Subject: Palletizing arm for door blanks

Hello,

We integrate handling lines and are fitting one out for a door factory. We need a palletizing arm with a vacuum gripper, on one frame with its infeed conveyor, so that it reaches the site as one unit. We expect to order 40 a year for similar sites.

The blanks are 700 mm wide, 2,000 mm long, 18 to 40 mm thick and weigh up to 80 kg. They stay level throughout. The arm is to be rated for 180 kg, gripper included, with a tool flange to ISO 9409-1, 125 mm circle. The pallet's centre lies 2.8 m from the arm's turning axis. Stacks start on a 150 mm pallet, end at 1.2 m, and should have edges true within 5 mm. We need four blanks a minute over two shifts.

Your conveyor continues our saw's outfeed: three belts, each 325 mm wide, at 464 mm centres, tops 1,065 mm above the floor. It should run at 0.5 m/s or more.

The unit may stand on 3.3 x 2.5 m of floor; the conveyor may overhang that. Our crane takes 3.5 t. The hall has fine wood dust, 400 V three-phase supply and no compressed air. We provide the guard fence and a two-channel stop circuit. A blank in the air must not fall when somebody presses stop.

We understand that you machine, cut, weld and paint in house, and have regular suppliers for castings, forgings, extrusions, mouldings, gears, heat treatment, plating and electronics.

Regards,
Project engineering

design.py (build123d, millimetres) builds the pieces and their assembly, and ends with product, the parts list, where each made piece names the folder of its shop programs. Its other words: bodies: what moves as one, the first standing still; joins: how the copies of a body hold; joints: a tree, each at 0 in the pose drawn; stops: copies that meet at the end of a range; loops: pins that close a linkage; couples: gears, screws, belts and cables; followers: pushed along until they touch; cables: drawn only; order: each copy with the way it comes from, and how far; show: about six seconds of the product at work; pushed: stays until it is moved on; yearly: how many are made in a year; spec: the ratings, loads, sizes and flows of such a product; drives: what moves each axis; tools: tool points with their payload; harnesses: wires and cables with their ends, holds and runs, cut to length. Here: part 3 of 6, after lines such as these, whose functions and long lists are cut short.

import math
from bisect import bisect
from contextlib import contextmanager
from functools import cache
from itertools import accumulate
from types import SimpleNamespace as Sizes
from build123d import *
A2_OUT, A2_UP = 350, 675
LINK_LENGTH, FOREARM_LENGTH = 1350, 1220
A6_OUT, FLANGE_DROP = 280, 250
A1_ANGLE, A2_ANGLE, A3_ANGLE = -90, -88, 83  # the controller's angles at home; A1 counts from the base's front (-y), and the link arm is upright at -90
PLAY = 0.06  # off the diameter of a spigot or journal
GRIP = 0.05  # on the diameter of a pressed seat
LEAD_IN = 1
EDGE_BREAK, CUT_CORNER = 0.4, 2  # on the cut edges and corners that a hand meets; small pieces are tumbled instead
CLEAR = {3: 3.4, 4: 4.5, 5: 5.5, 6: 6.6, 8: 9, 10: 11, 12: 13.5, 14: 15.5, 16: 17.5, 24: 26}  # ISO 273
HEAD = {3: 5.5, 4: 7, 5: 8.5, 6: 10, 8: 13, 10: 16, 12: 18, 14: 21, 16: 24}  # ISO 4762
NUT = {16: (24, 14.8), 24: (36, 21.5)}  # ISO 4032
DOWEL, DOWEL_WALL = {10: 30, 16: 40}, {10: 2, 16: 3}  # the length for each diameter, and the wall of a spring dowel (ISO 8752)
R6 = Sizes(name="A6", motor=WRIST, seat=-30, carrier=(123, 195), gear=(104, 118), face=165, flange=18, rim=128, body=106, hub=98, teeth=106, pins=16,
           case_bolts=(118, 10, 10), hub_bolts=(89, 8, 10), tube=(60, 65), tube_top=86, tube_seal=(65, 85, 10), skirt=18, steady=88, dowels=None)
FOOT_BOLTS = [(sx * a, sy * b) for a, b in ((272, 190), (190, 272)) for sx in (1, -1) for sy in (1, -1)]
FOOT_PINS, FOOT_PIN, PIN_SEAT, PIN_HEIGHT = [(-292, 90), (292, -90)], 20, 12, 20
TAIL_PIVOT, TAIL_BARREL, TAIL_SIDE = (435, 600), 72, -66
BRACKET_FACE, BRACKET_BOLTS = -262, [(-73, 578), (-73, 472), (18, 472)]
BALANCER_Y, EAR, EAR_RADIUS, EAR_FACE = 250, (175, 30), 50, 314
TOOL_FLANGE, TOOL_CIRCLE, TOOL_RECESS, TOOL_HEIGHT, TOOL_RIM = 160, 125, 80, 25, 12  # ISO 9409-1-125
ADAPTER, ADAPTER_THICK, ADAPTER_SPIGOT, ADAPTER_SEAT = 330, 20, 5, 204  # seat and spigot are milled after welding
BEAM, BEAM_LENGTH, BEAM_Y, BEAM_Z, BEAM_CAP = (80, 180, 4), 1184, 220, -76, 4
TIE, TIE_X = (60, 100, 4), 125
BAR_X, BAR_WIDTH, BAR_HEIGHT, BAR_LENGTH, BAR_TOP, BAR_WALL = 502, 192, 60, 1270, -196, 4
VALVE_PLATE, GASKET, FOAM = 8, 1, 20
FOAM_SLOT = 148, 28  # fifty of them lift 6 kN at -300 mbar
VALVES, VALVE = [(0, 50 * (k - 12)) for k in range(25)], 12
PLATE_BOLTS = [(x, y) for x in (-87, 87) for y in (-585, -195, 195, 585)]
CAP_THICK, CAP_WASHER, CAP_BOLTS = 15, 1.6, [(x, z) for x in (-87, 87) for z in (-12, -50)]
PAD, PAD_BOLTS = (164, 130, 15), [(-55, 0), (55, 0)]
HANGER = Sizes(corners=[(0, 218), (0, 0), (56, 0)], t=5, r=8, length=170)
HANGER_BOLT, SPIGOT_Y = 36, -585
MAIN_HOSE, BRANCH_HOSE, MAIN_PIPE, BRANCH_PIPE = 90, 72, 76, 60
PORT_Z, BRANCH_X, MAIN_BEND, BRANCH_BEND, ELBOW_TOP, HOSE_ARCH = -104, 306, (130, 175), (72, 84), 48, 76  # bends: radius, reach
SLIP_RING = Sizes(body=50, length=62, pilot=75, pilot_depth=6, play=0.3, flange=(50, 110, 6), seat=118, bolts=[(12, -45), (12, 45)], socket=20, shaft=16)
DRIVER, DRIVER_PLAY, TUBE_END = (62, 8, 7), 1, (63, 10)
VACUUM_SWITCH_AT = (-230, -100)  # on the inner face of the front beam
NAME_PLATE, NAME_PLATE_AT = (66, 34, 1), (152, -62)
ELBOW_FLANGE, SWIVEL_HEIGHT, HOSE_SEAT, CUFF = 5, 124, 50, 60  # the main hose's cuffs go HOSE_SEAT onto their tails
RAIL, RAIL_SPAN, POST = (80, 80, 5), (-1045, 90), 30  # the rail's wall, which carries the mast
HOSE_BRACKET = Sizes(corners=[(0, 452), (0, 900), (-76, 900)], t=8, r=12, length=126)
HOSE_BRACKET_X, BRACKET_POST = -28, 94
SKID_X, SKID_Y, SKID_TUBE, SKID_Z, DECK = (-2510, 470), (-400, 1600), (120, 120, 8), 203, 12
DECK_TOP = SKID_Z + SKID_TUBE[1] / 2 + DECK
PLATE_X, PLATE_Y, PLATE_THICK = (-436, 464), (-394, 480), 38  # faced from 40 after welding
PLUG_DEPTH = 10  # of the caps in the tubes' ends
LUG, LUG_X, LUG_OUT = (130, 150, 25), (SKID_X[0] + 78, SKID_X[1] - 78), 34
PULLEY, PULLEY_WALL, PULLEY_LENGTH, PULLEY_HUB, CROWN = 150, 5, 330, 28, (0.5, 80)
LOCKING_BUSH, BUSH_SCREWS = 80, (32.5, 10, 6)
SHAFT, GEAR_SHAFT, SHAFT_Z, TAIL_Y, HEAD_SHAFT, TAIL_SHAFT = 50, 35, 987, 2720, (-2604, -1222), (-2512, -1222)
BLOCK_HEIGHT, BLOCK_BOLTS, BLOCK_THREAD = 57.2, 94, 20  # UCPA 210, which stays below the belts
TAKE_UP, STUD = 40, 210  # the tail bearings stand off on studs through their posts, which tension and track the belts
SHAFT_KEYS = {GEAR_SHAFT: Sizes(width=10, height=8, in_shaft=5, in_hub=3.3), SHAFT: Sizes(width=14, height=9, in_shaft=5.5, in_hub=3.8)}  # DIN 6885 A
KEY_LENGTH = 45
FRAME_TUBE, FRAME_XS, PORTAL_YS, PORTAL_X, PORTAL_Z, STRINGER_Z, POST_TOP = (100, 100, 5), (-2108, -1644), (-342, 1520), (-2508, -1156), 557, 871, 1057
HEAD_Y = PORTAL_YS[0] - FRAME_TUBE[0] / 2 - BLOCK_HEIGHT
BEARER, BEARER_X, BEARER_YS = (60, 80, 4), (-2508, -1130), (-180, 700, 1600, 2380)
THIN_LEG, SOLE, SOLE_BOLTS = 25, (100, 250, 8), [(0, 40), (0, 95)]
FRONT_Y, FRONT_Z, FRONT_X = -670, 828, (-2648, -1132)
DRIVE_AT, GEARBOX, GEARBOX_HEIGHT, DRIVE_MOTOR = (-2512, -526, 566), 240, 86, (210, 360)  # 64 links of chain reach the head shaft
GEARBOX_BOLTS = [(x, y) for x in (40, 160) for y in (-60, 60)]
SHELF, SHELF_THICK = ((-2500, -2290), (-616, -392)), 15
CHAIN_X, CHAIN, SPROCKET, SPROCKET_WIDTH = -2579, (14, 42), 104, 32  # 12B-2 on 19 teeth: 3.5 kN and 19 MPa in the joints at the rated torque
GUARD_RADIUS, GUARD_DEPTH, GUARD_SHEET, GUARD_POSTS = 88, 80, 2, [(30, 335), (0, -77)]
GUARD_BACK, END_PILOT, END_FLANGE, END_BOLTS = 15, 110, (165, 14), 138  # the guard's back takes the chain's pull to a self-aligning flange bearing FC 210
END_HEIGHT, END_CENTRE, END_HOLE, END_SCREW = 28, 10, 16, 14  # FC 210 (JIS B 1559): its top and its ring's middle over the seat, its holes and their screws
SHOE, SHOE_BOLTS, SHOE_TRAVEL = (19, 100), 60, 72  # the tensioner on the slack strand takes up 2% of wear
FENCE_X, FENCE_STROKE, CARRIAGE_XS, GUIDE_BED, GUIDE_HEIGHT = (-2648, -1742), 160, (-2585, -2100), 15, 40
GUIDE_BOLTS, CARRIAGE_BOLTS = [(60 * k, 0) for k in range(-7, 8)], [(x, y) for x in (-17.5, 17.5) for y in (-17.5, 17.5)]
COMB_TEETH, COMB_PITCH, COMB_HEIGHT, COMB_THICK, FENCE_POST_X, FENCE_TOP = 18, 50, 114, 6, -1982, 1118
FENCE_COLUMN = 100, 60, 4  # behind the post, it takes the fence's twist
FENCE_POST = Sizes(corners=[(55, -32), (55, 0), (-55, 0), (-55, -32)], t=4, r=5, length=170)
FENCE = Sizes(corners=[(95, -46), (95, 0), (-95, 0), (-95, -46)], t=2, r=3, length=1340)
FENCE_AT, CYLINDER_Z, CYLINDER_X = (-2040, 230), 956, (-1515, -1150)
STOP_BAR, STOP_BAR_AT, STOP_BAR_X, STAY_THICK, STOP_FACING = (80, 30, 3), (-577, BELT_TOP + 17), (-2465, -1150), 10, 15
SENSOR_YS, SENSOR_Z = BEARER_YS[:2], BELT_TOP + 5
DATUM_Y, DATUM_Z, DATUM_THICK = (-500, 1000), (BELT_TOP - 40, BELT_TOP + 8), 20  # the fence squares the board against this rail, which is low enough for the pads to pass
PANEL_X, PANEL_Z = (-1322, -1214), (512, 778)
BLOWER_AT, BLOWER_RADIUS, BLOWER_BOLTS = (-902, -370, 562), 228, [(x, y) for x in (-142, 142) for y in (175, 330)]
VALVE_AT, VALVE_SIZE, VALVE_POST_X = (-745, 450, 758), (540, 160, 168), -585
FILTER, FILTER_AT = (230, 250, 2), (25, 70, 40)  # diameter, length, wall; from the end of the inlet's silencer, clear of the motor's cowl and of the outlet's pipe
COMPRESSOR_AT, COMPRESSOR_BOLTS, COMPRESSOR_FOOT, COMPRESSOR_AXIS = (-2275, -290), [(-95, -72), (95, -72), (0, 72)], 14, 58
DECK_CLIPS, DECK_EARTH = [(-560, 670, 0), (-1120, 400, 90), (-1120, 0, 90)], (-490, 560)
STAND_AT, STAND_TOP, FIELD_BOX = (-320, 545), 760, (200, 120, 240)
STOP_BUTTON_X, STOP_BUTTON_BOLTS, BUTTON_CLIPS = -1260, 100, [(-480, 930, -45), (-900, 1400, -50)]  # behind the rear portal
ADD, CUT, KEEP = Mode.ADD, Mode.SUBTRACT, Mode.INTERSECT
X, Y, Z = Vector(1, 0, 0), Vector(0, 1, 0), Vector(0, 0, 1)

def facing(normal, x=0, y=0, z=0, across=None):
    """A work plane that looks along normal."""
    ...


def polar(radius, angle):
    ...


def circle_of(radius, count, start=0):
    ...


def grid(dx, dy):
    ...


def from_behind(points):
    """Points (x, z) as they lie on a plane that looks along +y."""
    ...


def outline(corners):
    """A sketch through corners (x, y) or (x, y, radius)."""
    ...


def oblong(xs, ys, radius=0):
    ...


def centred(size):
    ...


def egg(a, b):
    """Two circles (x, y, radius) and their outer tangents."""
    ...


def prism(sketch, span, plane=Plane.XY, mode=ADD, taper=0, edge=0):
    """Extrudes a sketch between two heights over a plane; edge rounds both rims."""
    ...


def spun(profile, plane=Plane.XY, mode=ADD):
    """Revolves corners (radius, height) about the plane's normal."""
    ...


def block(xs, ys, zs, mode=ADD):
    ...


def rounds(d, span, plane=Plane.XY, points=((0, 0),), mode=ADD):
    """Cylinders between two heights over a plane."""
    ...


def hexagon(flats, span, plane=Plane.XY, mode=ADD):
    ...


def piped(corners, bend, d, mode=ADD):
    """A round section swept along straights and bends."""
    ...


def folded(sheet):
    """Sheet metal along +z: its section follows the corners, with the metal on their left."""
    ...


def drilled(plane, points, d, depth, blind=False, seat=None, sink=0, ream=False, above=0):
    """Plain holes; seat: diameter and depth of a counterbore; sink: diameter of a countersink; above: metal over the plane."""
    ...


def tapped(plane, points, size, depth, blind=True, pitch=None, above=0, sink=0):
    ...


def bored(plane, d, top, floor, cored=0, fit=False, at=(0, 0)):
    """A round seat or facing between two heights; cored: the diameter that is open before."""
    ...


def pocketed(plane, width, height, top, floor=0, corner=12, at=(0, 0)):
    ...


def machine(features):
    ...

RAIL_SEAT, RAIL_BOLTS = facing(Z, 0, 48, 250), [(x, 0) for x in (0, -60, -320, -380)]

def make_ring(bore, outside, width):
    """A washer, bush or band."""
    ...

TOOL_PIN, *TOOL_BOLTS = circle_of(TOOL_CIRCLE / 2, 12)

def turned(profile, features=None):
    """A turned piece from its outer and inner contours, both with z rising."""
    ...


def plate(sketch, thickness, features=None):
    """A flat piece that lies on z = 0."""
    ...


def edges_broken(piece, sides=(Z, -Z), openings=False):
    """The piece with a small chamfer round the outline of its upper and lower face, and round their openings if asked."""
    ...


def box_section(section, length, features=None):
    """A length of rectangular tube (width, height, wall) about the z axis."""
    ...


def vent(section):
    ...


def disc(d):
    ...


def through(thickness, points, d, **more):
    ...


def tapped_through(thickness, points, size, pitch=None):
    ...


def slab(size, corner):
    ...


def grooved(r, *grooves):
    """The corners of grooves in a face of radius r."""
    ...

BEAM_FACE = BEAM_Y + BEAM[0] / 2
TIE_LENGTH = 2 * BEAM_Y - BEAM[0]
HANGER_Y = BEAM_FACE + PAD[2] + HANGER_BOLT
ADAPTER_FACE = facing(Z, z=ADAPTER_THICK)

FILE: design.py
ADAPTER_CUTS = {"screws": through(ADAPTER_THICK, TOOL_BOLTS, CLEAR[10]), "pin": drilled(ADAPTER_FACE, [TOOL_PIN], 10, DOWEL[10] / 2 + 0.5, blind=True, ream=True, sink=11),
                "passage": through(ADAPTER_THICK + ADAPTER_SPIGOT, [(0, 0)], R6.tube[0], sink=R6.tube[0] + 2 * LEAD_IN),
                "clip": tapped(facing(-X, -ADAPTER / 2, 40, (ADAPTER_THICK + ADAPTER_SPIGOT) / 2), [(0, 0)], 8, 14)}
ELBOW_BOLTS = {d: grid(d + 11, d - 10) for d in (MAIN_PIPE, BRANCH_PIPE)}
MANIFOLD_CUTS = {"main port": drilled(facing(X, BEAM[0] / 2), [(PORT_Z - BEAM_Z, 0)], MAIN_PIPE - 6, BEAM[2]),
                 "branch ports": drilled(facing(X, BEAM[0] / 2), [(PORT_Z - BEAM_Z, x) for x in (BRANCH_X, -BRANCH_X)], BRANCH_PIPE - 6, BEAM[2]),
                 "elbow screws": tapped(facing(X, BEAM[0] / 2), [(PORT_Z - BEAM_Z + w, x + u) for x, d in ((0, MAIN_PIPE), (BRANCH_X, BRANCH_PIPE), (-BRANCH_X, BRANCH_PIPE))
                                                                  for u, w in ELBOW_BOLTS[d]], 5, BEAM[2], False),
                 "switch": tapped(facing(-X, -BEAM[0] / 2), [(VACUUM_SWITCH_AT[1] - BEAM_Z, VACUUM_SWITCH_AT[0])], 10, BEAM[2], False, 1)}
PAD_CUTS = {"screws": tapped_through(PAD[2], [(x, y) for x, _ in PAD_BOLTS for y in (-35, 35)], 8)}
BAR_CUTS = {"hanger screws": tapped(Plane.XY, grid(2 * PAD_BOLTS[1][0], 2 * HANGER_Y), 8, 20),
            "spigot": bored(Plane.XY, BRANCH_PIPE - 4, 0, -BAR_WALL, at=(0, SPIGOT_Y)),
            "plate screws": tapped(facing(-Z, z=-BAR_HEIGHT), PLATE_BOLTS, 6, 13),
            "front cap screws": tapped(facing(-Y, y=-BAR_LENGTH / 2), CAP_BOLTS, 6, 13),
            "rear cap screws": tapped(facing(Y, y=BAR_LENGTH / 2), from_behind(CAP_BOLTS), 6, 13)}
VALVE_PLATE_CUTS = {"valve seats": through(VALVE_PLATE, VALVES, VALVE, ream=True), "screws": drilled(facing(-Z), PLATE_BOLTS, CLEAR[6], VALVE_PLATE, sink=13.44)}
CAP_CUTS = {"screws": through(CAP_THICK, CAP_BOLTS, CLEAR[6], seat=(13, 9))}
SPIGOT_PROFILE = ([(BRANCH_PIPE / 2 - 2.6, -BAR_WALL), (BRANCH_PIPE / 2 - 2.1, 0.5 - BAR_WALL), (BRANCH_PIPE / 2 - 2.1, 0), (BRANCH_PIPE / 2 + 8, 0), (BRANCH_PIPE / 2 + 8, 5), (BRANCH_PIPE / 2, 5),
                   (BRANCH_PIPE / 2, 52), (BRANCH_PIPE / 2 - 1.5, 55)], [(BRANCH_PIPE / 2 - 5, -BAR_WALL), (BRANCH_PIPE / 2 - 5, 55)])
BRANCH_START, BRANCH_END = Vector(BRANCH_X, -BEAM_FACE - BRANCH_BEND[1]), Vector(BAR_X, SPIGOT_Y)


def adapter_outline():
    return oblong(centred(ADAPTER), centred(TIE_LENGTH), CUT_CORNER)


def make_adapter_plate():
    """Its spigot enters the tool flange's recess (ISO 9409-1)."""
    top, spigot = ADAPTER_THICK + ADAPTER_SPIGOT, (TOOL_RECESS - PLAY) / 2
    with BuildPart() as part:
        prism(adapter_outline(), (0, top))
        chamfer(part.faces().filter_by(Plane.XY).edges(), EDGE_BREAK)
        spun([(spigot - LEAD_IN, top), (spigot, top - LEAD_IN), (spigot, ADAPTER_THICK), (ADAPTER_SEAT / 2, ADAPTER_THICK), (ADAPTER_SEAT / 2, top)], mode=CUT)
        machine(ADAPTER_CUTS)
    return part.part


def make_grommet():
    """Lines the lower edge of the adapter's passage"""
    r = R6.tube[0] / 2
    with BuildPart() as part:
        spun([(r + 0.2, 0), (r + 0.2, 15), (r - 1, 18), (r - 4, 18), (r - 4, -6, 5), (r + 7, -6, 2), (r + 7, 0)])
    return part.part


DRIVER_Z = 2 - R6.tube_top

def slip_ring_rotor(play=0):
    """Shaft and ring drum, of which only the outline is drawn."""
    shaft, drum, low, high = SLIP_RING.shaft / 2 + play, SLIP_RING.body / 2 - 10 + play, 10 - SLIP_RING.length - play, play - 10
    return [(0, DRIVER_Z), (shaft, DRIVER_Z), (shaft, low), (drum, low), (drum, high), (0, high)]


def make_slip_ring():
    """Its flange lies on z = 0, with the M12 socket on top."""
    s = SLIP_RING
    with BuildPart() as part:
        prism(slab(s.flange, 12), (0, s.flange[2]))
        rounds(s.pilot - s.play, (-s.pilot_depth, 0))
        rounds(s.body, (-s.length, 0))
        rounds(12, (0, s.socket))
        rounds(CLEAR[6], (0, s.flange[2]), points=s.bolts, mode=CUT)
        spun(slip_ring_rotor(PLAY), mode=CUT)
    return part.part


def make_slip_ring_rotor():
    """Its lead leaves the shaft's lower end."""
    with BuildPart() as part:
        spun(slip_ring_rotor())
        prism(slab(DRIVER, 2), (DRIVER_Z, DRIVER_Z + DRIVER[2]))
    return part.part


def make_name_plate():
    return plate(slab(NAME_PLATE, 2), NAME_PLATE[2])


def make_manifold_beam():
    return box_section(BEAM, BEAM_LENGTH, MANIFOLD_CUTS)


def make_rear_beam():
    return box_section(BEAM, BEAM_LENGTH, vent(BEAM))


def make_beam_tie():
    return box_section(TIE, TIE_LENGTH, vent(TIE))


def make_beam_cap():
    return plate(oblong(centred(BEAM[0]), centred(BEAM[1]), 2 * BEAM[2]), BEAM_CAP)


def make_hanger_pad():
    return plate(oblong(centred(PAD[0]), centred(PAD[1]), 5), PAD[2], PAD_CUTS)


def make_hanger():
    with BuildPart() as part:
        folded(HANGER)
        with BuildSketch(facing(X, 0, BEAM_Z - BAR_TOP)):
            with Locations(*[(0, z) for z, _ in PAD_BOLTS]):
                SlotCenterToCenter(120, CLEAR[8])
        extrude(amount=HANGER.t, mode=CUT)
        rounds(CLEAR[8] + 1, (0, HANGER.t), facing(Y, HANGER_BOLT), [(0, z) for z, _ in PAD_BOLTS], CUT)
    return part.part


def bar_corners():
    """The extruded section, open below, with screw ribs in the roof and thick feet."""
    w, h, t, rib = BAR_WIDTH / 2, BAR_HEIGHT, BAR_WALL, PAD_BOLTS[1][0]
    side = [(w - 2, 0), (w, -2), (w, -26), (w - 2, -27), (w - 2, -33), (w, -34), (w, -h), (w - 17, -h), (w - 17, 20 - h), (w - 8, 24 - h), (w - 8, -24), (w - 18, -20),
            (w - 18, -t - 2), (rib + 12, -t - 2), (rib + 9, -26), (rib - 9, -26), (rib - 13, -t)]
    return side + [(-x, z) for x, z in side[::-1]]


def make_vacuum_bar():
    with BuildPart() as part:
        prism(outline(bar_corners()), centred(BAR_LENGTH), Plane.XZ)
        machine(BAR_CUTS)
    return part.part


def bar_outline():
    return oblong(centred(BAR_WIDTH), centred(BAR_LENGTH))


def make_valve_plate():
    return plate(bar_outline(), VALVE_PLATE, VALVE_PLATE_CUTS)


def make_bar_gasket():
    return plate(bar_outline(), GASKET, {"screws": through(GASKET, PLATE_BOLTS, CLEAR[6]), "window": pocketed(Plane.XY, BAR_WIDTH - 34, BAR_LENGTH - 30, GASKET)})


def make_foam_pad():
    with BuildPart() as part:
        with BuildSketch():
            RectangleRounded(BAR_WIDTH + 4, BAR_LENGTH + 2 * CAP_THICK, 6)
            with Locations(*VALVES):
                SlotOverall(*FOAM_SLOT, mode=CUT)
        extrude(amount=FOAM)
    return part.part


def make_check_valve():
    """A ball cartridge that shuts over an uncovered slot; drawn without its ball and barb"""
    with BuildPart() as part:
        spun([(3, -VALVE_PLATE), (VALVE / 2 + 0.05, -VALVE_PLATE), (VALVE / 2 + 0.05, 0), (8, 0), (8, 12), (3, 12)])
    return part.part


def cap_outline():
    half, sole = BAR_WIDTH / 2 + 2, 0.5 - BAR_HEIGHT - GASKET - VALVE_PLATE
    return outline([(-half, sole), (half, sole), (half, 3, 8), (-half, 3, 8)])


def make_cap_gasket():
    return plate(cap_outline(), GASKET, {"screws": through(GASKET, CAP_BOLTS, CLEAR[6]), "window": pocketed(Plane.XY, 80, 20, GASKET, corner=6, at=(0, -38))})


def make_end_cap():
    with BuildPart() as part:
        prism(cap_outline(), (0, CAP_THICK))
        chamfer(part.edges().group_by(Axis.Z)[-1], 1.5)
        prism(oblong(centred(BAR_WIDTH - 44), (8 - BAR_HEIGHT, -20), 6), (0, CAP_THICK - 4), mode=CUT)
        machine(CAP_CUTS)
    return part.part


def make_hose_spigot():
    return turned(SPIGOT_PROFILE)


def make_elbow(d, bend, reach):
    """A flanged tube bend: it leaves its flange along +z and turns toward +y."""
    path = [(0, 0, 0), (0, 0, reach), (0, ELBOW_TOP - PORT_Z, reach)]
    with BuildPart() as part:
        piped(path, bend, d)
        prism(oblong(centred(d + 24), centred(d + 4), 6), (0, ELBOW_FLANGE))
        rounds(CLEAR[5], (0, ELBOW_FLANGE), points=ELBOW_BOLTS[d], mode=CUT)
        piped(path, bend, d - 6, CUT)
    return part.part


def make_swivel_body():
    r = MAIN_PIPE / 2
    with BuildPart() as part:
        spun([(r, -20), (r + 6, -20), (r + 6, 0), (86, 0), (86, 14), (70, 14), (70, 72), (52, 72), (52, 58), (60, 58), (60, 26), (r - 3, 26), (r - 3, 0), (r, 0)])
        rounds(10, (-6, 20), points=circle_of(78, 6, 30))
    return part.part


def make_swivel_spigot():
    r = MAIN_PIPE / 2
    with BuildPart() as part:
        seams = grooved(66, (128, 86, 88), (128, 102, 104))
        tail = [(r, SWIVEL_HEIGHT), (r, SWIVEL_HEIGHT + HOSE_SEAT - 3), (r - 1.5, SWIVEL_HEIGHT + HOSE_SEAT), (r - 3, SWIVEL_HEIGHT + HOSE_SEAT)]
        spun([(r - 3, 26.1), (59.9, 26.1), (59.9, 57.9), (51.9, 57.9), (51.9, 74), (66, 74), *seams, (66, 116, 8), (r + 8, SWIVEL_HEIGHT), *tail])
    return part.part


def make_band_clip(bore, width):
    with BuildPart() as part:
        add(make_ring(bore, bore + 2.4, width))
        rounds(12, centred(36), facing(Y, bore / 2 + 6.5, 0, width / 2))
    return part.part


def make_branch_hose():
    """Wire-ribbed hose, arched from the beam's elbow (x = 0) to the bar."""
    radius, rib = (BRANCH_END - BRANCH_START).length / 2, 16
    legs = (0, ELBOW_TOP - 45), (2 * radius, BAR_TOP + 6)
    with BuildPart() as part:
        rings = []
        for x, z in legs:
            count = 2 * round((HOSE_ARCH - z - 40) / rib)
            heights = [(z, 0), *((z + 40 + (HOSE_ARCH - z - 40) * k / count, k % 2) for k in range(count))]
            rings.append([(Plane((x, 0, h), Y, -Z if x else Z), crest) for h, crest in heights])
        count = 2 * round(math.pi * radius / rib)
        arch = [(Plane((radius - c, 0, HOSE_ARCH + s), Y, (s, 0, c)), k % 2) for k in range(count + 1) for c, s in [polar(radius, 180 * k / count)]]
        add(Solid.make_loft([Wire.make_circle(BRANCH_HOSE / 2 - 3 + 3.5 * crest, plane) for plane, crest in rings[0] + arch + rings[1][::-1]], ruled=True))
        for x, z in legs:
            rounds(BRANCH_PIPE - 0.1, (z, HOSE_ARCH), points=[(x, 0)], mode=CUT)
        revolve(Pos(0, 0, HOSE_ARCH) * disc(BRANCH_PIPE - 0.1), Axis((radius, 0, HOSE_ARCH), Y), 180, mode=CUT)
    return part.part


def make_barrel_sensor(size, stud, body, length):
    """A threaded sensor with an M12 socket at its end."""
    with BuildPart() as part:
        rounds(size, (-stud, 0))
        hexagon(body + 4, (0, 6))
        rounds(body, (6, length - 10))
        rounds(12, (length - 10, length))
    return part.part


# ================================================================ hose carriers
RAIL_MIDDLE, RAIL_LENGTH = sum(RAIL_SPAN) / 2, RAIL_SPAN[1] - RAIL_SPAN[0]
RAIL_CUTS = {"screws": drilled(facing(-Y, y=-RAIL[1] / 2), [(0, x - RAIL_MIDDLE) for x, _ in RAIL_BOLTS], CLEAR[10], RAIL[2]),
             "access": drilled(facing(Y, y=RAIL[1] / 2), [(0, RAIL_MIDDLE - x) for x, _ in RAIL_BOLTS], 22, RAIL[2], sink=23)}


def make_hose_rail():
    return box_section(RAIL, RAIL_LENGTH, RAIL_CUTS)


def post_cuts(length):
    return {"ring": tapped(facing(Z, z=length), [(0, 0)], 12, 17 if length > 30 else length, blind=length > 30)}


def make_post(length):
    return plate(oblong(centred(POST), centred(POST)), length, post_cuts(length))


def make_hose_bracket():
    with BuildPart() as part:
        folded(HOSE_BRACKET)
        rounds(CLEAR[12], (-HOSE_BRACKET.t, 0), facing(X), [(z, HOSE_BRACKET_X - x) for x, z in BRACKET_BOLTS], CUT)
        chamfer([edge for axis in (Axis.X, Axis.Y) for edge in part.faces().sort_by(axis)[0].edges().filter_by(Axis.Z)], EDGE_BREAK)
    return edges_broken(part.part)


# ================================================================ skid
def span(ends):
    return ends[1] - ends[0]


def middle(ends):
    return (ends[0] + ends[1]) / 2


TUBE = FRAME_TUBE[0]
LEG_XS, LEG_Z = (PORTAL_X[0] + TUBE / 2, PORTAL_X[1] - THIN_LEG / 2), (DECK_TOP + SOLE[2], PORTAL_Z - TUBE / 2)
SOLES = [Pos(x, y, DECK_TOP) * Rot(0, 0, turn) * Pos(0, (SOLE[1] - TUBE) / 2 - 6) for y, turn in zip(PORTAL_YS, (0, 180)) for x in LEG_XS]
DECK_SPANS = (SKID_Y[0], middle(SKID_Y) + 100), (middle(SKID_Y) + 100, SKID_Y[1])
DECK_BOLTS = [tuple((at * Pos(*p)).position)[:2] for at in SOLES for p in SOLE_BOLTS] + [(BLOWER_AT[0] + x, BLOWER_AT[1] + y) for x, y in BLOWER_BOLTS]
DECK_BOLTS += [(COMPRESSOR_AT[0] + x, COMPRESSOR_AT[1] + y) for x, y in COMPRESSOR_BOLTS]
DECK_CUTS = [{"screws": tapped_through(DECK, [p for p in DECK_BOLTS if ys[0] < p[1] < ys[1]], 12)} for ys in DECK_SPANS]
DECK_CUTS[0]["clips"] = tapped_through(DECK, [DECK_EARTH, *((x, y) for x, y, _ in DECK_CLIPS)], 8)
DECK_CUTS[1]["clips"] = tapped_through(DECK, [(x, y) for x, y, _ in BUTTON_CLIPS], 8)
ROBOT_PLATE_CUTS = {"foot bolts": tapped_through(PLATE_THICK, FOOT_BOLTS, 24),
                    "pin seats": drilled(facing(Z, z=PLATE_THICK), from_behind(FOOT_PINS), FOOT_PIN, PIN_SEAT, blind=True, ream=True, sink=FOOT_PIN + 2),
                    "pin screws": tapped_through(PLATE_THICK, from_behind(FOOT_PINS), 8)}
LUG_CUTS = {"foot": tapped_through(LUG[2], [(0, -LUG_OUT)], 24)}


def make_skid_beam():
    return box_section(SKID_TUBE, span(SKID_X))


def make_skid_tie():
    return box_section(SKID_TUBE, span(SKID_Y) - 2 * SKID_TUBE[0], vent(SKID_TUBE))


def make_deck(k):
    return edges_broken(plate(oblong(SKID_X, DECK_SPANS[k], CUT_CORNER), DECK, DECK_CUTS[k]))


def make_robot_plate():
    return edges_broken(plate(oblong(PLATE_X, PLATE_Y, 6), PLATE_THICK, ROBOT_PLATE_CUTS), [Z])


def make_foot_lug():
    return plate(oblong(centred(LUG[0]), centred(LUG[1]), 8), LUG[2], LUG_CUTS)


def make_levelling_foot():
    with BuildPart() as part:
        spun([(0, 0), (65, 0), (65, 9), (22, 20), (18, 36), (12, 36), (12, 150), (0, 150)])
        rounds(CLEAR[12], (0, 20), points=grid(100, 0), mode=CUT)  # for floor anchors
    return part.part


def make_nut(size):
    """ISO 4032."""
    flats, height = NUT[size]
    with BuildPart() as part:
        hexagon(flats, (0, height))
        rounds(size, (0, height), mode=CUT)
    return part.part


def make_tube_plug(section):
    """A cap with barbed ribs for the end of a tube, which lies below z = 0."""
    width, height, wall = section
    inset = lambda by, corner: oblong(centred(width - 2 * by), centred(height - 2 * by), corner)
    with BuildPart() as part:
        prism(inset(0, 2 * wall), (0, 4))
        prism(inset(wall + 2, wall), (-PLUG_DEPTH, 0))
        for z in (-4.5, -9):
            prism(inset(wall - 0.1, wall + 0.1), (z, z + 1.5))
        prism(inset(wall + 4, wall), (-PLUG_DEPTH, 0), mode=CUT)
    return part.part


# ================================================================ conveyor
TAIL_POST_Y = TAIL_Y - BLOCK_HEIGHT - TAKE_UP - TUBE / 2
HEAD_POST_Z, TAIL_POST_Z, PROP_Z = (PORTAL_Z + TUBE / 2, POST_TOP), (STRINGER_Z - TUBE / 2, POST_TOP), (PORTAL_Z + TUBE / 2, STRINGER_Z - TUBE / 2)
STRINGER_Y, OUTRIGGER_Y = (PORTAL_YS[0] + TUBE / 2, TAIL_POST_Y - TUBE / 2), (FRONT_Y + TUBE / 2, PORTAL_YS[0] - TUBE / 2)
FRONT_TOP = FRONT_Z + TUBE / 2
SLIDE_Z = FRONT_TOP + GUIDE_BED + GUIDE_HEIGHT
VENT = {"vent": drilled(facing(X, TUBE / 2), [(0, 0)], 5, FRAME_TUBE[2])}  # for welding
PORTAL_CUTS = {"clips": tapped(facing(-Y, y=-TUBE / 2, across=Z), [(460, 0), (-40, 0)], 8, FRAME_TUBE[2], blind=False),
               "button": tapped(facing(X, TUBE / 2, 0, STOP_BUTTON_X - middle(PORTAL_X), -Z), grid(STOP_BUTTON_BOLTS, 0), 6, FRAME_TUBE[2], blind=False)}
FRONT_BEAM_CUTS = {"end holes": drilled(facing(-X, -TUBE / 2), [(z, span(FRONT_X) / 2 - 32) for z in (-30, 0, 30)], 14, FRAME_TUBE[2], sink=15)}
HUB_PROFILE = ([(PULLEY / 2 - PULLEY_WALL - 1.2, 0), (PULLEY / 2 - PULLEY_WALL - 0.2, 1), (PULLEY / 2 - PULLEY_WALL - 0.2, PULLEY_HUB)],
               [(LOCKING_BUSH / 2 + 1, 0), (LOCKING_BUSH / 2, 1), (LOCKING_BUSH / 2, PULLEY_HUB - 1), (LOCKING_BUSH / 2 + 1, PULLEY_HUB)])
SHELL_PROFILE = ([(PULLEY / 2 - CROWN[0], 0), (PULLEY / 2, CROWN[1]), (PULLEY / 2, PULLEY_LENGTH - CROWN[1]), (PULLEY / 2 - CROWN[0], PULLEY_LENGTH)],
                 [(PULLEY / 2 - PULLEY_WALL, z) for z in (0, PULLEY_LENGTH)])
BLOCK_THREADS = tapped(facing(-Z), grid(0, BLOCK_BOLTS), 16, BLOCK_THREAD + 4)
HEAD_KEY = facing(Y, z=CHAIN_X - middle(HEAD_SHAFT), across=Z)
SHELF_CUTS = {"screws": through(SHELF_THICK, [(DRIVE_AT[0] + x, DRIVE_AT[1] + y) for x, y in GEARBOX_BOLTS], CLEAR[10])}
GUIDE_BED_CUTS = {"screws": tapped_through(GUIDE_BED, GUIDE_BOLTS, 6)}
SLIDE_CUTS = {"screws": through(GUIDE_BED, [(cx - middle(FENCE_X) + x, y) for cx in CARRIAGE_XS for x, y in CARRIAGE_BOLTS], CLEAR[6])}
ROD_LUG_CUTS = {"rod": tapped_through(GUIDE_BED, [(0, 0)], 12, 1.25)}
UPRIGHT_CUTS = {"cylinder": through(GUIDE_BED, [(FRONT_Y, CYLINDER_Z)], CLEAR[12])}
PANEL_THICK, AIR_VALVE_AT, REGULATOR_AT = 6, (-1300, 570), (-1242, 530)
AIR_PORTS, AIR_SOCKET = (40, 62), 112
PANEL_CUTS = {"screws": tapped_through(PANEL_THICK, [(x + u, z + w) for (x, z), holes in ((AIR_VALVE_AT, grid(0, 30)), (REGULATOR_AT, grid(30, 0))) for u, w in holes], 6)}
SENSOR_CUTS = {"sensor": tapped_through(PANEL_THICK, [(0, SENSOR_Z)], 18, 1)}
CHAIN_RUN = Vector(0, HEAD_Y - DRIVE_AT[1], SHAFT_Z - DRIVE_AT[2])
CHAIN_TILT = math.degrees(math.atan2(CHAIN_RUN.Y, CHAIN_RUN.Z))
GUARD_PLANE = Plane(Rot(-CHAIN_TILT, 0, 0) * facing(-X, across=-Y).location)
GEARBOX_THREADS = {"feet": tapped(facing(-Z, z=-GEARBOX_HEIGHT), GEARBOX_BOLTS, 10, 23), "guard": tapped(GUARD_PLANE, circle_of(65, 4, 45), 10, 24)}
SHOE_AT, SHOE_THREADS = (-SPROCKET / 2 - CHAIN[0] - SHOE[0] / 2, CHAIN_RUN.length / 2), tapped(facing(-Z), grid(0, SHOE_BOLTS), 10, 21)
GUARD_BACK_CUTS = {"gear shaft": through(GUARD_BACK, [(0, 0)], GEAR_SHAFT + 6), "screws": through(GUARD_BACK, GEARBOX_THREADS["guard"].points, CLEAR[10]),
                   "posts": tapped_through(GUARD_BACK, GUARD_POSTS, 8), "bearing": through(GUARD_BACK, [(0, CHAIN_RUN.length)], END_PILOT + 4),
                   "bearing screws": tapped_through(GUARD_BACK, [(x, y + CHAIN_RUN.length) for x, y in circle_of(END_BOLTS / 2, 4, 45)], END_SCREW),
                   **{f"slot {k + 1}": pocketed(Plane.XY, SHOE_TRAVEL + CLEAR[10], CLEAR[10], GUARD_BACK, corner=5, at=(SHOE_AT[0] + SHOE_TRAVEL / 2, SHOE_AT[1] + y))
                      for k, (_, y) in enumerate(SHOE_THREADS.points)}}


def make_frame_tube(ends, features=None):
    return box_section(FRAME_TUBE, span(ends), features)


def bearing_holes(ends, far_side):
    """far_side: the holes in the wall away from the bearing."""
    return {name: drilled(facing(way, z=SHAFT_Z - middle(ends)).offset(TUBE / 2), grid(0, BLOCK_BOLTS), d, FRAME_TUBE[2]) for name, way, d in (("near", -Y, CLEAR[16]), ("far", Y, far_side))}


HEAD_POST_CUTS, TAIL_POST_CUTS = bearing_holes(HEAD_POST_Z, HEAD[16] + 1), bearing_holes(TAIL_POST_Z, CLEAR[16])


def make_thin_leg():
    return plate(oblong(centred(THIN_LEG), centred(TUBE)), span(LEG_Z))


def make_sole_plate():
    return plate(oblong(centred(SOLE[0]), centred(SOLE[1]), 5), SOLE[2], {"screws": through(SOLE[2], SOLE_BOLTS, CLEAR[12])})


def make_bearer():
    return box_section(BEARER, span(BEARER_X))


def make_folded(sheet):
    with BuildPart() as part:
        folded(sheet)
    return part.part


def make_shaft(ends):
    with BuildPart() as part:
        rounds(SHAFT, centred(span(ends)))
    return edges_broken(part.part)


def key_outline(length, width):
    with BuildSketch(mode=Mode.PRIVATE) as sketch:
        SlotOverall(length, width)
    return sketch.sketch


def key_seat(plane, d):
    """A closed keyway along x, in a shaft whose axis lies in the plane."""
    prism(key_outline(KEY_LENGTH + 0.2, SHAFT_KEYS[d].width), (d / 2 - SHAFT_KEYS[d].in_shaft, d / 2), plane, mode=CUT)


def make_head_shaft():
    with BuildPart() as part:
        add(make_shaft(HEAD_SHAFT))
        key_seat(HEAD_KEY, SHAFT)
    return part.part


def make_key(d):
    with BuildPart() as part:
        prism(key_outline(KEY_LENGTH, SHAFT_KEYS[d].width - 0.02), (0, SHAFT_KEYS[d].height))
    return part.part


def make_pulley_shell():
    return turned(SHELL_PROFILE)


def make_pulley_hub():
    return turned(HUB_PROFILE)


def make_locking_bush():
    """Its screws draw two cones together, which press on shaft and hub; drawn tightened, as one ring"""
    radius, count, size = BUSH_SCREWS
    with BuildPart() as part:
        add(make_ring(SHAFT - GRIP, LOCKING_BUSH + GRIP, PULLEY_HUB - 2))
        rounds(HEAD[size], (PULLEY_HUB - 2, PULLEY_HUB - 2 + size), points=circle_of(radius, count))
    return part.part


def insert_seat(plane):
    spun([(0, -25), (39, -25), (39, -11), (45, -11), (45, 11), (39, 11), (39, 25), (0, 25)], plane, CUT)


def make_pillow_block():
    """UCPA 210, tapped from below: it stands on z = 0, with the shaft along x."""
    with BuildPart() as part:
        prism(oblong(centred(60), centred(130), 6), (0, 14))
        prism(outline([(-63, 10), (63, 10), (57, 116, 54), (-57, 116, 54)]), centred(40), facing(X))
        insert_seat(facing(X, z=BLOCK_HEIGHT))
        machine({"threads": BLOCK_THREADS})
    return part.part


def make_flange_bearing():
    rim, thick = END_FLANGE
    with BuildPart() as part:
        spun([(0, -12), (END_PILOT / 2, -12), (END_PILOT / 2, 0), (rim / 2, 0), (rim / 2, thick), (END_PILOT / 2, thick), (END_PILOT / 2 - 2, END_HEIGHT), (0, END_HEIGHT)])
        insert_seat(facing(Z, z=END_CENTRE))
        rounds(END_HOLE, (0, thick), points=circle_of(END_BOLTS / 2, 4, 45), mode=CUT)
    return part.part


def make_bearing_insert(width):
    with BuildPart() as part:
        spun([(SHAFT / 2, -width / 2), (31, -width / 2), (31, -10.95), (44.95, -10.95), (44.95, 10.95), (31, 10.95), (31, width / 2), (SHAFT / 2, width / 2)])
    return part.part


def make_stud():
    with BuildPart() as part:
        rounds(16, (-STUD, 0))
    return part.part


def make_loop(length, inner, thick, width):
    """A belt or chain round two equal wheels, the second at +y."""
    with BuildPart() as part:
        prism(egg((0, 0, inner + thick), (0, length, inner + thick)), centred(width))
        prism(egg((0, 0, inner), (0, length, inner)), centred(width), mode=CUT)
    return part.part


def make_sprocket(d):
    """With its keyed taper bush; drawn to the roots of its teeth"""
    with BuildPart() as part:
        rounds(SPROCKET, centred(SPROCKET_WIDTH))
        rounds(d, centred(SPROCKET_WIDTH), mode=CUT)
        block(centred(SHAFT_KEYS[d].width), (0, d / 2 + SHAFT_KEYS[d].in_hub), centred(SPROCKET_WIDTH), CUT)
    return part.part


def make_chain_tensioner():
    """A steel holder with a polyethylene glide face toward +x."""
    x, y = SHOE[0] / 2, SHOE[1] / 2
    return plate(outline([(-x, -y), (-2, -y), (x, 16 - y, 20), (x, y - 16, 20), (-2, y), (-x, y)]), GUARD_DEPTH - 5, {"threads": SHOE_THREADS})


def make_gearbox():
    """In-line helical gearbox: output face at x = 0, motor flange at its far end."""
    with BuildPart() as part:
        prism(oblong(centred(170), centred(2 * GEARBOX_HEIGHT), 14), (0, 180), facing(X), edge=5)
        spun([(0, 175), (66, 175), (74, GEARBOX - 16), (84, GEARBOX - 16), (84, GEARBOX), (0, GEARBOX)], facing(X))
        for x in (30, 70, 110, 150):
            prism(oblong(centred(180), centred(120), 4), (x - 4, x + 4), facing(X))
        block((76, 104), (-87, -80), (-72, -8))  # rating plate
        hexagon(24, (60, 80), facing(-Y, 204, 0, -15))  # oil plug
        spun([(0, 0), (GEAR_SHAFT / 2 + 0.05, 0), (GEAR_SHAFT / 2 + 0.05, 29.9), (45.1, 29.9), (45.1, 60.1), (0, 60.1)], facing(X), CUT)
        machine(GEARBOX_THREADS)
    return part.part


def make_gearbox_shaft():
    with BuildPart() as part:
        rounds(GEAR_SHAFT, (HEAD_SHAFT[0] - DRIVE_AT[0], 30), facing(X))
        rounds(90, (30, 60), facing(X))
        key_seat(facing(Z, CHAIN_X - DRIVE_AT[0]), GEAR_SHAFT)
    return part.part


def make_conveyor_motor():
    r, length = DRIVE_MOTOR[0] / 2, DRIVE_MOTOR[1]
    with BuildPart() as part:
        spun([(0, 0), (r - 6, 0, 16), (r - 6, length - 125), (r, length - 125), (r, length, 26), (0, length)], facing(X, GEARBOX))
        prism(oblong((GEARBOX + 195, GEARBOX + 267), centred(90), 8), (r - 20, r + 42), edge=4)
        prism(oblong((GEARBOX + 40, GEARBOX + 150), centred(50), 20), (r - 30, r + 4), Plane.XY.rotated((38, 0, 0)), edge=6)
        rounds(20, (267, 279), facing(X, GEARBOX, 0, r + 22))
        with BuildSketch(facing(X, GEARBOX + 185)):  # rating plate
            Circle(r - 4.5)
            add(oblong((-r, 0), (25, 70)), mode=KEEP)
        extrude(amount=45)
        rounds(12, centred(2 * r + 8), facing(Y, GEARBOX + length - 105))  # the cowl's screws
        rounds(14, (length - 4, length), facing(X, GEARBOX), circle_of(62, 16) + circle_of(36, 8), CUT)
    return part.part


def guard_outline(inset=0):
    return egg((0, 0, GUARD_RADIUS - inset), (0, CHAIN_RUN.length, GUARD_RADIUS - inset))


def make_guard_back():
    return edges_broken(plate(guard_outline(), GUARD_BACK, GUARD_BACK_CUTS))


def make_guard_face():
    return edges_broken(plate(guard_outline(), GUARD_SHEET, {"posts": through(GUARD_SHEET, GUARD_POSTS, CLEAR[8])}), [Z])


def make_guard_rim():
    with BuildPart() as part:
        prism(guard_outline(), centred(GUARD_DEPTH))
        prism(guard_outline(GUARD_SHEET), centred(GUARD_DEPTH), mode=CUT)
        block(centred(200), (CHAIN_RUN.length / 2, 600), centred(GUARD_DEPTH), CUT)
    return part.part


def make_motor_shelf():
    return plate(oblong(*SHELF, 5), SHELF_THICK, SHELF_CUTS)


def make_shelf_gusset():
    top = DRIVE_AT[2] - GEARBOX_HEIGHT - SHELF_THICK
    return plate(outline([(SHELF[1][1], top), (SHELF[1][0] + 10, top), (SHELF[1][0] + 10, top - 70, 40), (SHELF[1][1] - 30, LEG_Z[0] + 12), (SHELF[1][1], LEG_Z[0] + 12)]), SHELF_THICK)


def make_guide_bed():
    return edges_broken(plate(oblong(centred(span(FENCE_X)), centred(76), 3), GUIDE_BED, GUIDE_BED_CUTS), [Z])


def guide_section(play=0):
    side = [(11.5 + play, 0), (11.5 + play, 9 + play), (8.5 + play, 12), (8.5 + play, 14), (11.5 + play, 17 - play), (11.5 + play, 22 + play)]
    return outline(side + [(-y, z) for y, z in side[::-1]])


def make_guide_rail():
    with BuildPart() as part:
        prism(guide_section(), centred(span(FENCE_X)), facing(X))
        machine({"screws": through(22, GUIDE_BOLTS, 7, seat=(11, 9))})
    return part.part


def make_guide_carriage():
    with BuildPart() as part:
        block(centred(80), centred(48), (6, GUIDE_HEIGHT))
        prism(guide_section(0.05), centred(80), facing(X), CUT)
        rounds(6, (GUIDE_HEIGHT - 12, GUIDE_HEIGHT), points=CARRIAGE_BOLTS, mode=CUT)
    return part.part


def make_slide_plate():
    return edges_broken(plate(oblong(centred(span(FENCE_X)), centred(96), CUT_CORNER), GUIDE_BED, SLIDE_CUTS))


def make_comb():
    start = -COMB_TEETH * COMB_PITCH / 2
    tooth = [(3, 30), (3, COMB_HEIGHT - 40), (COMB_PITCH / 2 - 3, COMB_HEIGHT), (COMB_PITCH / 2 + 3, COMB_HEIGHT), (COMB_PITCH - 3, COMB_HEIGHT - 40), (COMB_PITCH - 3, 30)]
    teeth = [start + k * COMB_PITCH for k in range(COMB_TEETH) if abs(start + (k + 0.5) * COMB_PITCH + middle(FENCE_X) - FENCE_POST_X) > COMB_PITCH]
    with BuildPart() as part:
        prism(outline([(start + 3, 0), *((x + u, z) for x in teeth for u, z in tooth), (-start - 3, 0)]), (0, COMB_THICK))
        with BuildSketch():
            with Locations(*[(x + COMB_PITCH / 2, 58) for x in teeth[::4]]):
                SlotOverall(44, 9, rotation=90)
        extrude(amount=COMB_THICK, mode=CUT)
    return edges_broken(part.part, openings=True)


def make_fence():
    return edges_broken(make_folded(FENCE))


def make_fence_column():
    return box_section(FENCE_COLUMN, FENCE_POST.length, vent(FENCE_COLUMN))

def make_fence_neck():
    return edges_broken(plate(oblong((FENCE_POST_X - 55, FENCE_POST_X + 55), (FRONT_Y - 48, FENCE_AT[1] - FENCE.length / 2 + 200), 6), GUIDE_BED))


def make_rod_lug():
    return plate(oblong(centred(60), (SLIDE_Z - CYLINDER_Z, 26), 3), GUIDE_BED, ROD_LUG_CUTS)


def make_upright():
    y, z = STOP_BAR_AT
    return plate(outline([(FRONT_Y - 38, FRONT_TOP), (FRONT_Y + 38, FRONT_TOP), (FRONT_Y + 38, z - 90), (y + 48, z - 24, 8), (y + 48, z + 24, 8), (FRONT_Y - 38, z + 24, 20)]), GUIDE_BED, UPRIGHT_CUTS)


def make_stop_bar_stay():
    y, z = STOP_BAR_AT
    front, back = FRONT_Y + TUBE / 2, y + STOP_BAR[0] / 2 + 3
    return edges_broken(plate(outline([(front, FRONT_Z - 40, CUT_CORNER), (back, FRONT_Z - 40, 40), (back, z + 18, 5), (front, z + 18, 5)]), STAY_THICK))


def make_stop_bar():
    return box_section(STOP_BAR, span(STOP_BAR_X), vent(STOP_BAR))


def make_stop_facing():
    return plate(oblong(centred(span(STOP_BAR_X) - 20), centred(STOP_BAR[1])), STOP_FACING)


def make_datum_rail():
    """It rises round each sensor, whose lens lies back in a hole."""
    low, top = DATUM_Z
    ears = [corner for y in SENSOR_YS[::-1] for corner in ((y + 45, top), (y + 22, SENSOR_Z + 24, 8), (y - 22, SENSOR_Z + 24, 8), (y - 45, top))]
    shape = outline([(DATUM_Y[0], top, 5), (DATUM_Y[0], low, 5), (DATUM_Y[1], low, 5), (DATUM_Y[1], top - 20), (DATUM_Y[1] - 120, top), *ears])
    return edges_broken(plate(shape, DATUM_THICK, {"windows": through(DATUM_THICK, [(y, SENSOR_Z) for y in SENSOR_YS], 22)}))


CYLINDER_BODY, CYLINDER_PORTS, ROD_TIP = 280, (16, 264), FENCE_X[1] + GUIDE_BED - CYLINDER_X[0]


def make_air_cylinder():
    """ISO 15552, 40 bore: its nose at x = 0, a rear extension to the upright."""
    with BuildPart() as part:
        rounds(46, (0, CYLINDER_BODY), facing(X))
        rounds(7, (0, CYLINDER_BODY), facing(X), grid(38, 38))
        for x in CYLINDER_PORTS:
            prism(oblong(centred(54), centred(54), 5), (x - 16, x + 16), facing(X))
            rounds(14, (27, 58), points=[(x, 0)])
            rounds(12, (0, 20), facing(-Y, x, 0, 48))
        rounds(28, (CYLINDER_BODY, span(CYLINDER_X)), facing(X))
        rounds(40, (30, 50 + FENCE_STROKE), facing(X), mode=CUT)
        rounds(16.1, (0, 30), facing(X), mode=CUT)
        rounds(12, (span(CYLINDER_X) - 30, span(CYLINDER_X)), facing(X), mode=CUT)
    return part.part


def make_air_cylinder_rod():
    with BuildPart() as part:
        rounds(39.9, (30, 50), facing(X))
        rounds(16, (ROD_TIP, 30), facing(X))
        rounds(12, (ROD_TIP - 13, ROD_TIP), facing(X))
        hexagon(22, (ROD_TIP, ROD_TIP + 40), facing(X))
    return part.part


def make_valve_panel():
    return plate(outline([(PANEL_X[0], PANEL_Z[0], 16), (PANEL_X[1], PANEL_Z[0], 8), (PANEL_X[1], PANEL_Z[1]), (PANEL_X[0], PANEL_Z[1])]), PANEL_THICK, PANEL_CUTS)


def make_air_valve():
    """5/3 solenoid valve, which vents both sides of the cylinder without current; its foot lies on z = 0, the outlets look along +y."""
    with BuildPart() as part:
        prism(oblong((-12, 40), centred(46), 4), (0, 10))
        prism(oblong((26, 130), centred(44), 4), (0, 34))
        rounds(12, (22, 34), facing(Y, z=17), [(x, 0) for x in AIR_PORTS])
        rounds(12, (22, 34), facing(-Y, z=17), [(AIR_PORTS[1], 0), (AIR_SOCKET, 0)])
        rounds(CLEAR[6], (0, 10), points=grid(0, 30), mode=CUT)
    return part.part


def make_filter_regulator():
    with BuildPart() as part:
        prism(oblong(centred(46), (-30, 10), 4), (0, 10))
        prism(oblong(centred(44), (-66, -22), 5), (0, 44))
        spun([(0, 60), (17, 60), (17, 104, 10), (5, 106), (5, 132), (0, 132)], facing(-Y, z=22))
        rounds(12, centred(68), facing(X, 0, -44, 22))
        rounds(30, (44, 54), points=[(0, -44)])
        rounds(CLEAR[6], (0, 10), points=grid(30, 0), mode=CUT)
    return part.part


def make_sensor_bracket():
    return plate(oblong(centred(BEARER[0]), (STRINGER_Z + TUBE / 2, SENSOR_Z + 24), 8), PANEL_THICK, SENSOR_CUTS)


# ================================================================ blower and reversing valve (axes along y)
SILENCERS, SILENCER_END = [(x, -188) for x in (-68, 68)], 520
VALVE_PORTS = [BLOWER_AT[0] + x - VALVE_AT[0] for x, _ in SILENCERS] + [215]
VALVE_THREADS = {"foot": tapped(facing(-Z, VALVE_POST_X - VALVE_AT[0], VALVE_SIZE[1] / 2, -VALVE_SIZE[2] / 2), grid(0, 110), 10, 12, blind=False)}
VALVE_POST_Z = DECK_TOP, VALVE_AT[2] - VALVE_SIZE[2] / 2 - SOLE[2]
EXHAUST = facing(Y, VALVE_PORTS[0] + 15, VALVE_SIZE[1])
SUCTION_WAY = [(VALVE_AT[0] + VALVE_PORTS[2], VALVE_AT[1], VALVE_AT[2] - 30), (-530, 330, VALVE_AT[2] - 30), (-510, 130, 575), (-510, -40, 575), (-690, -40, 575), (-690, -135, 517)]
STAND_CUTS = {"box screws": tapped(facing(X, TUBE / 2), grid(0, 270), 6, FRAME_TUBE[2], blind=False)}


def make_blower():
    r, foot = BLOWER_RADIUS, DECK_TOP - BLOWER_AT[2]
    with BuildPart() as part:
        spun([(0, 0), (56, 0), (60, 26), (142, 26), (146, 8), (156, 8), (r - 10, 14, 46), (r - 10, 140, 40), (118, 146), (118, 430), (132, 430), (132, 540, 30), (0, 540)], facing(Y))
        fin = extrude(Plane.XY.offset(-2.5) * outline([(158, 2), (r - 34, 4), (r - 10, 20), (r, 48), (r, 112), (r - 30, 112), (158, 40)]), 5, mode=Mode.PRIVATE)
        add([fin.rotate(Axis.Y, 6 * k + 3) for k in range(60)])
        with BuildSketch(facing(Y, y=12)):
            with Locations(Rot(0, 0, 45)):
                with GridLocations(28, 1, 5, 1):
                    Rectangle(5, 300)
                with GridLocations(212, 28, 2, 9):
                    Rectangle(100, 5)
            Circle(146, mode=KEEP)
        extrude(amount=15)
        with BuildSketch(facing(Y, y=170)):
            with PolarLocations(122, 24, 7.5):
                Rectangle(18, 5)
        extrude(amount=260)
        rounds(24, (-6, 0), facing(Y))
        rounds(10, (-4, 0), facing(Y), circle_of(40, 3, -75))  # screws of the bearing cap and of the cover
        rounds(26, (6, 60), facing(Y), circle_of(r - 18, 5, -90))
        rounds(13, (-2, 6), facing(Y), circle_of(r - 18, 5, -90))
        prism(oblong(centred(130), (190, 330), 12), (110, 215), edge=6)
        rounds(26, (330, 344), facing(Y, z=170))
        rounds(116, (120, SILENCER_END), facing(Y), from_behind(SILENCERS))
        block(centred(200), (90, 350), (foot + 5, -225))
        prism(oblong(centred(316), (60, 356), 12), (foot, foot + SOLE[2]))
        rounds(CLEAR[12], (foot, foot + SOLE[2]), points=BLOWER_BOLTS, mode=CUT)
        spun([(0, 60), (130, 60), (130, 40), (196, 40, 24), (196, 116, 24), (130, 116), (130, 92), (20.05, 92), (20.05, 199.9), (66, 199.9), (66, 400.1), (0, 400.1)], facing(Y), CUT)
        rounds(BRANCH_PIPE - 6, (100, SILENCER_END), facing(Y), [(x, -z - 14) for x, z in SILENCERS], CUT)
        rounds(BRANCH_PIPE, (SILENCER_END - 20, SILENCER_END), facing(Y), from_behind(SILENCERS), CUT)
    return part.part


def make_impeller():
    with BuildPart() as part:
        spun([(0, 70), (176, 73), (176, 79), (20, 84), (20, 200), (65, 200), (65, 400), (0, 400)], facing(Y))
        with BuildSketch(facing(Y, y=54)):
            with PolarLocations(158, 24):
                Rectangle(44, 3)
        extrude(amount=46)
    return part.part


def make_compressor():
    """Feeds the fence's cylinder with no receiver, so it runs on and unloads between strokes; socket and air outlet look along +x."""
    with BuildPart() as part:
        prism(oblong(centred(230), centred(176), 12), (0, COMPRESSOR_FOOT))
        spun([(0, -10), (50, -10), (50, 100, 12), (0, 100)], facing(X, z=COMPRESSOR_AXIS))
        prism(oblong((-110, -10), centred(84), 14), (COMPRESSOR_FOOT, 84))
        rounds(44, (84, 122), points=[(-62, 0)])
        for z in (92, 104, 116):
            prism(oblong((-96, -28), centred(68), 8), (z, z + 6))
        rounds(16, (100, 114), facing(X, z=COMPRESSOR_AXIS), grid(40, 0))
        rounds(CLEAR[12], (0, COMPRESSOR_FOOT), points=COMPRESSOR_BOLTS, mode=CUT)
    return part.part


def make_pipe(way, d, bend):
    with BuildPart() as part:
        piped(way, bend, d)
        piped(way, bend, d - 6, CUT)
    return part.part


def blower_way():
    """From the end of a silencer up to the reversing valve."""
    run, rise = VALVE_AT[1] - BLOWER_AT[1] - SILENCER_END, VALVE_AT[2] - BLOWER_AT[2] - SILENCERS[0][1]
    return [(0, -20, 0), (0, run / 2, 0), (0, run / 2, rise), (0, run + 10, rise)]


def make_blower_pipe():
    return make_pipe(blower_way(), BRANCH_PIPE, 70)


def make_suction_filter():
    """An S-bend whose lower half is a canister, with its lid toward +y; drawn without its cartridge"""
    d, length, wall = FILTER
    can = facing(Y, *FILTER_AT)
    with BuildPart() as part:
        piped(blower_way(), 70, BRANCH_PIPE)
        rounds(d, (0, length), can)
        rounds(d + 12, (length - 24, length - 12), can)  # the lid's clamp band
        piped(blower_way(), 70, BRANCH_PIPE - 6, CUT)
        rounds(d - 2 * wall, (wall, length - wall), can, mode=CUT)
    return part.part


def make_suction_pipe():
    x, y, z = SUCTION_WAY[0]
    return make_pipe([(x, y + 10, z), *SUCTION_WAY[1:]], MAIN_PIPE, 60)


def make_reversing_valve():
    """Drawn at suction: hose to the blower's inlet, blower's outlet to the exhaust. Its slide, which crosses these ways to blow off, is drawn as a wall"""
    width, depth, height = VALVE_SIZE
    with BuildPart() as part:
        prism(oblong(centred(width), centred(height), 40), (0, depth), facing(Y), edge=6)
        rounds(100, (-12, 0), facing(Y), [(x, 0) for x in VALVE_PORTS[:2]])
        rounds(116, (-10, 0), facing(Y, 28, 0, -6))
        rounds(44, (-50, 0), facing(Y, 140, 0, 8))  # relief valve
        rounds(12, (depth, depth + 12), facing(Y, 200))
        prism(oblong(centred(width - 24), centred(height - 24), 30), (12, depth - 12), facing(Y), CUT)
        prism(oblong((6, depth - 6), centred(height - 12)), centred(8), facing(X, middle(VALVE_PORTS[:2])))
        rounds(MAIN_PIPE, (-12, 0), EXHAUST, mode=CUT)
        rounds(BRANCH_PIPE, (-12, 12), facing(Y), [(x, 0) for x in VALVE_PORTS[:2]], CUT)
        rounds(MAIN_PIPE, (0, 12), facing(Y, VALVE_PORTS[2], 0, -30), mode=CUT)
        machine(VALVE_THREADS)
    return part.part


def make_exhaust_silencer():
    r = MAIN_PIPE / 2
    with BuildPart() as part:
        spun([(r - 3, -12), (r, -12), (r, 0), (r + 8, 0), (r + 8, 30), (58, 30, 6), (58, 300, 10), (r - 3, 300)])
    return part.part


def make_valve_post():
    return box_section(BEARER, span(VALVE_POST_Z), vent(BEARER))


def make_valve_seat():
    return plate(oblong(centred(80), centred(140), 6), SOLE[2], {"screws": through(SOLE[2], VALVE_THREADS["foot"].points, CLEAR[10])})


FIELD_SOCKETS = [(x, z) for z in (-80, -20, 40) for x in (45, 100, 155)]  # seven outlets, stop button and bus
FIELD_INLETS = {"supply": (32, 60, 88), "stop circuit": (22, 140, 88)}  # diameter, x, z


def make_field_box():
    """Its lugs lie on x = 0; the sockets look along +y."""
    width, depth, height = FIELD_BOX
    with BuildPart() as part:
        prism(oblong((0, width), centred(height), 8), centred(depth), facing(Y), edge=3)
        prism(oblong(centred(40), centred(height + 56), 6), (0, 10), facing(X))
        rounds(22, (0, depth / 2 + 14), facing(Y), from_behind(FIELD_SOCKETS))
        for d, x, z in FIELD_INLETS.values():
            rounds(d, (0, depth / 2 + 14), facing(Y, x, 0, z))
        rounds(CLEAR[6], (0, 10), facing(X), STAND_CUTS["box screws"].points, CUT)
    return part.part


def make_stop_button():
    """In its own box, whose lugs lie on z = 0; the socket looks along -y."""
    with BuildPart() as part:
        prism(oblong(centred(72), centred(80), 6), (0, 56), edge=2)
        prism(oblong(centred(STOP_BUTTON_BOLTS + 20), centred(24), 6), (0, 10))
        spun([(0, 56), (15, 56), (15, 74), (20, 74), (20, 88, 6), (0, 90)])
        rounds(12, (40, 52), facing(-Y, z=30))
        rounds(CLEAR[6], (0, 10), points=grid(STOP_BUTTON_BOLTS, 0), mode=CUT)
    return part.part


# ================================================================ frames of the links
ROBOT = Pos(0, 0, DECK_TOP + PLATE_THICK)
LINK_AT = ROBOT * Pos(-A2_OUT, 0, A2_UP) * Rot(0, -90 - A2_ANGLE, 0)
FOREARM_AT = LINK_AT * Pos(0, 0, LINK_LENGTH) * Rot(0, 90 - A3_ANGLE, 0)
SWING_AT = Pos((FOREARM_AT * Pos(-FOREARM_LENGTH, 0, 0)).position)
TOOL_AT = SWING_AT * Pos(-A6_OUT, 0, -FLANGE_DROP)
REAR_PIVOT, FRONT_PIVOT = (ROBOT * Pos(TAIL_PIVOT[0], BALANCER_Y, TAIL_PIVOT[1])).position, (LINK_AT * Pos(EAR[0], BALANCER_Y, EAR[1])).position
BALANCER_LENGTH = (FRONT_PIVOT - REAR_PIVOT).length
BALANCER_AT = Plane(REAR_PIVOT, Y.cross(FRONT_PIVOT - REAR_PIVOT), FRONT_PIVOT - REAR_PIVOT).location
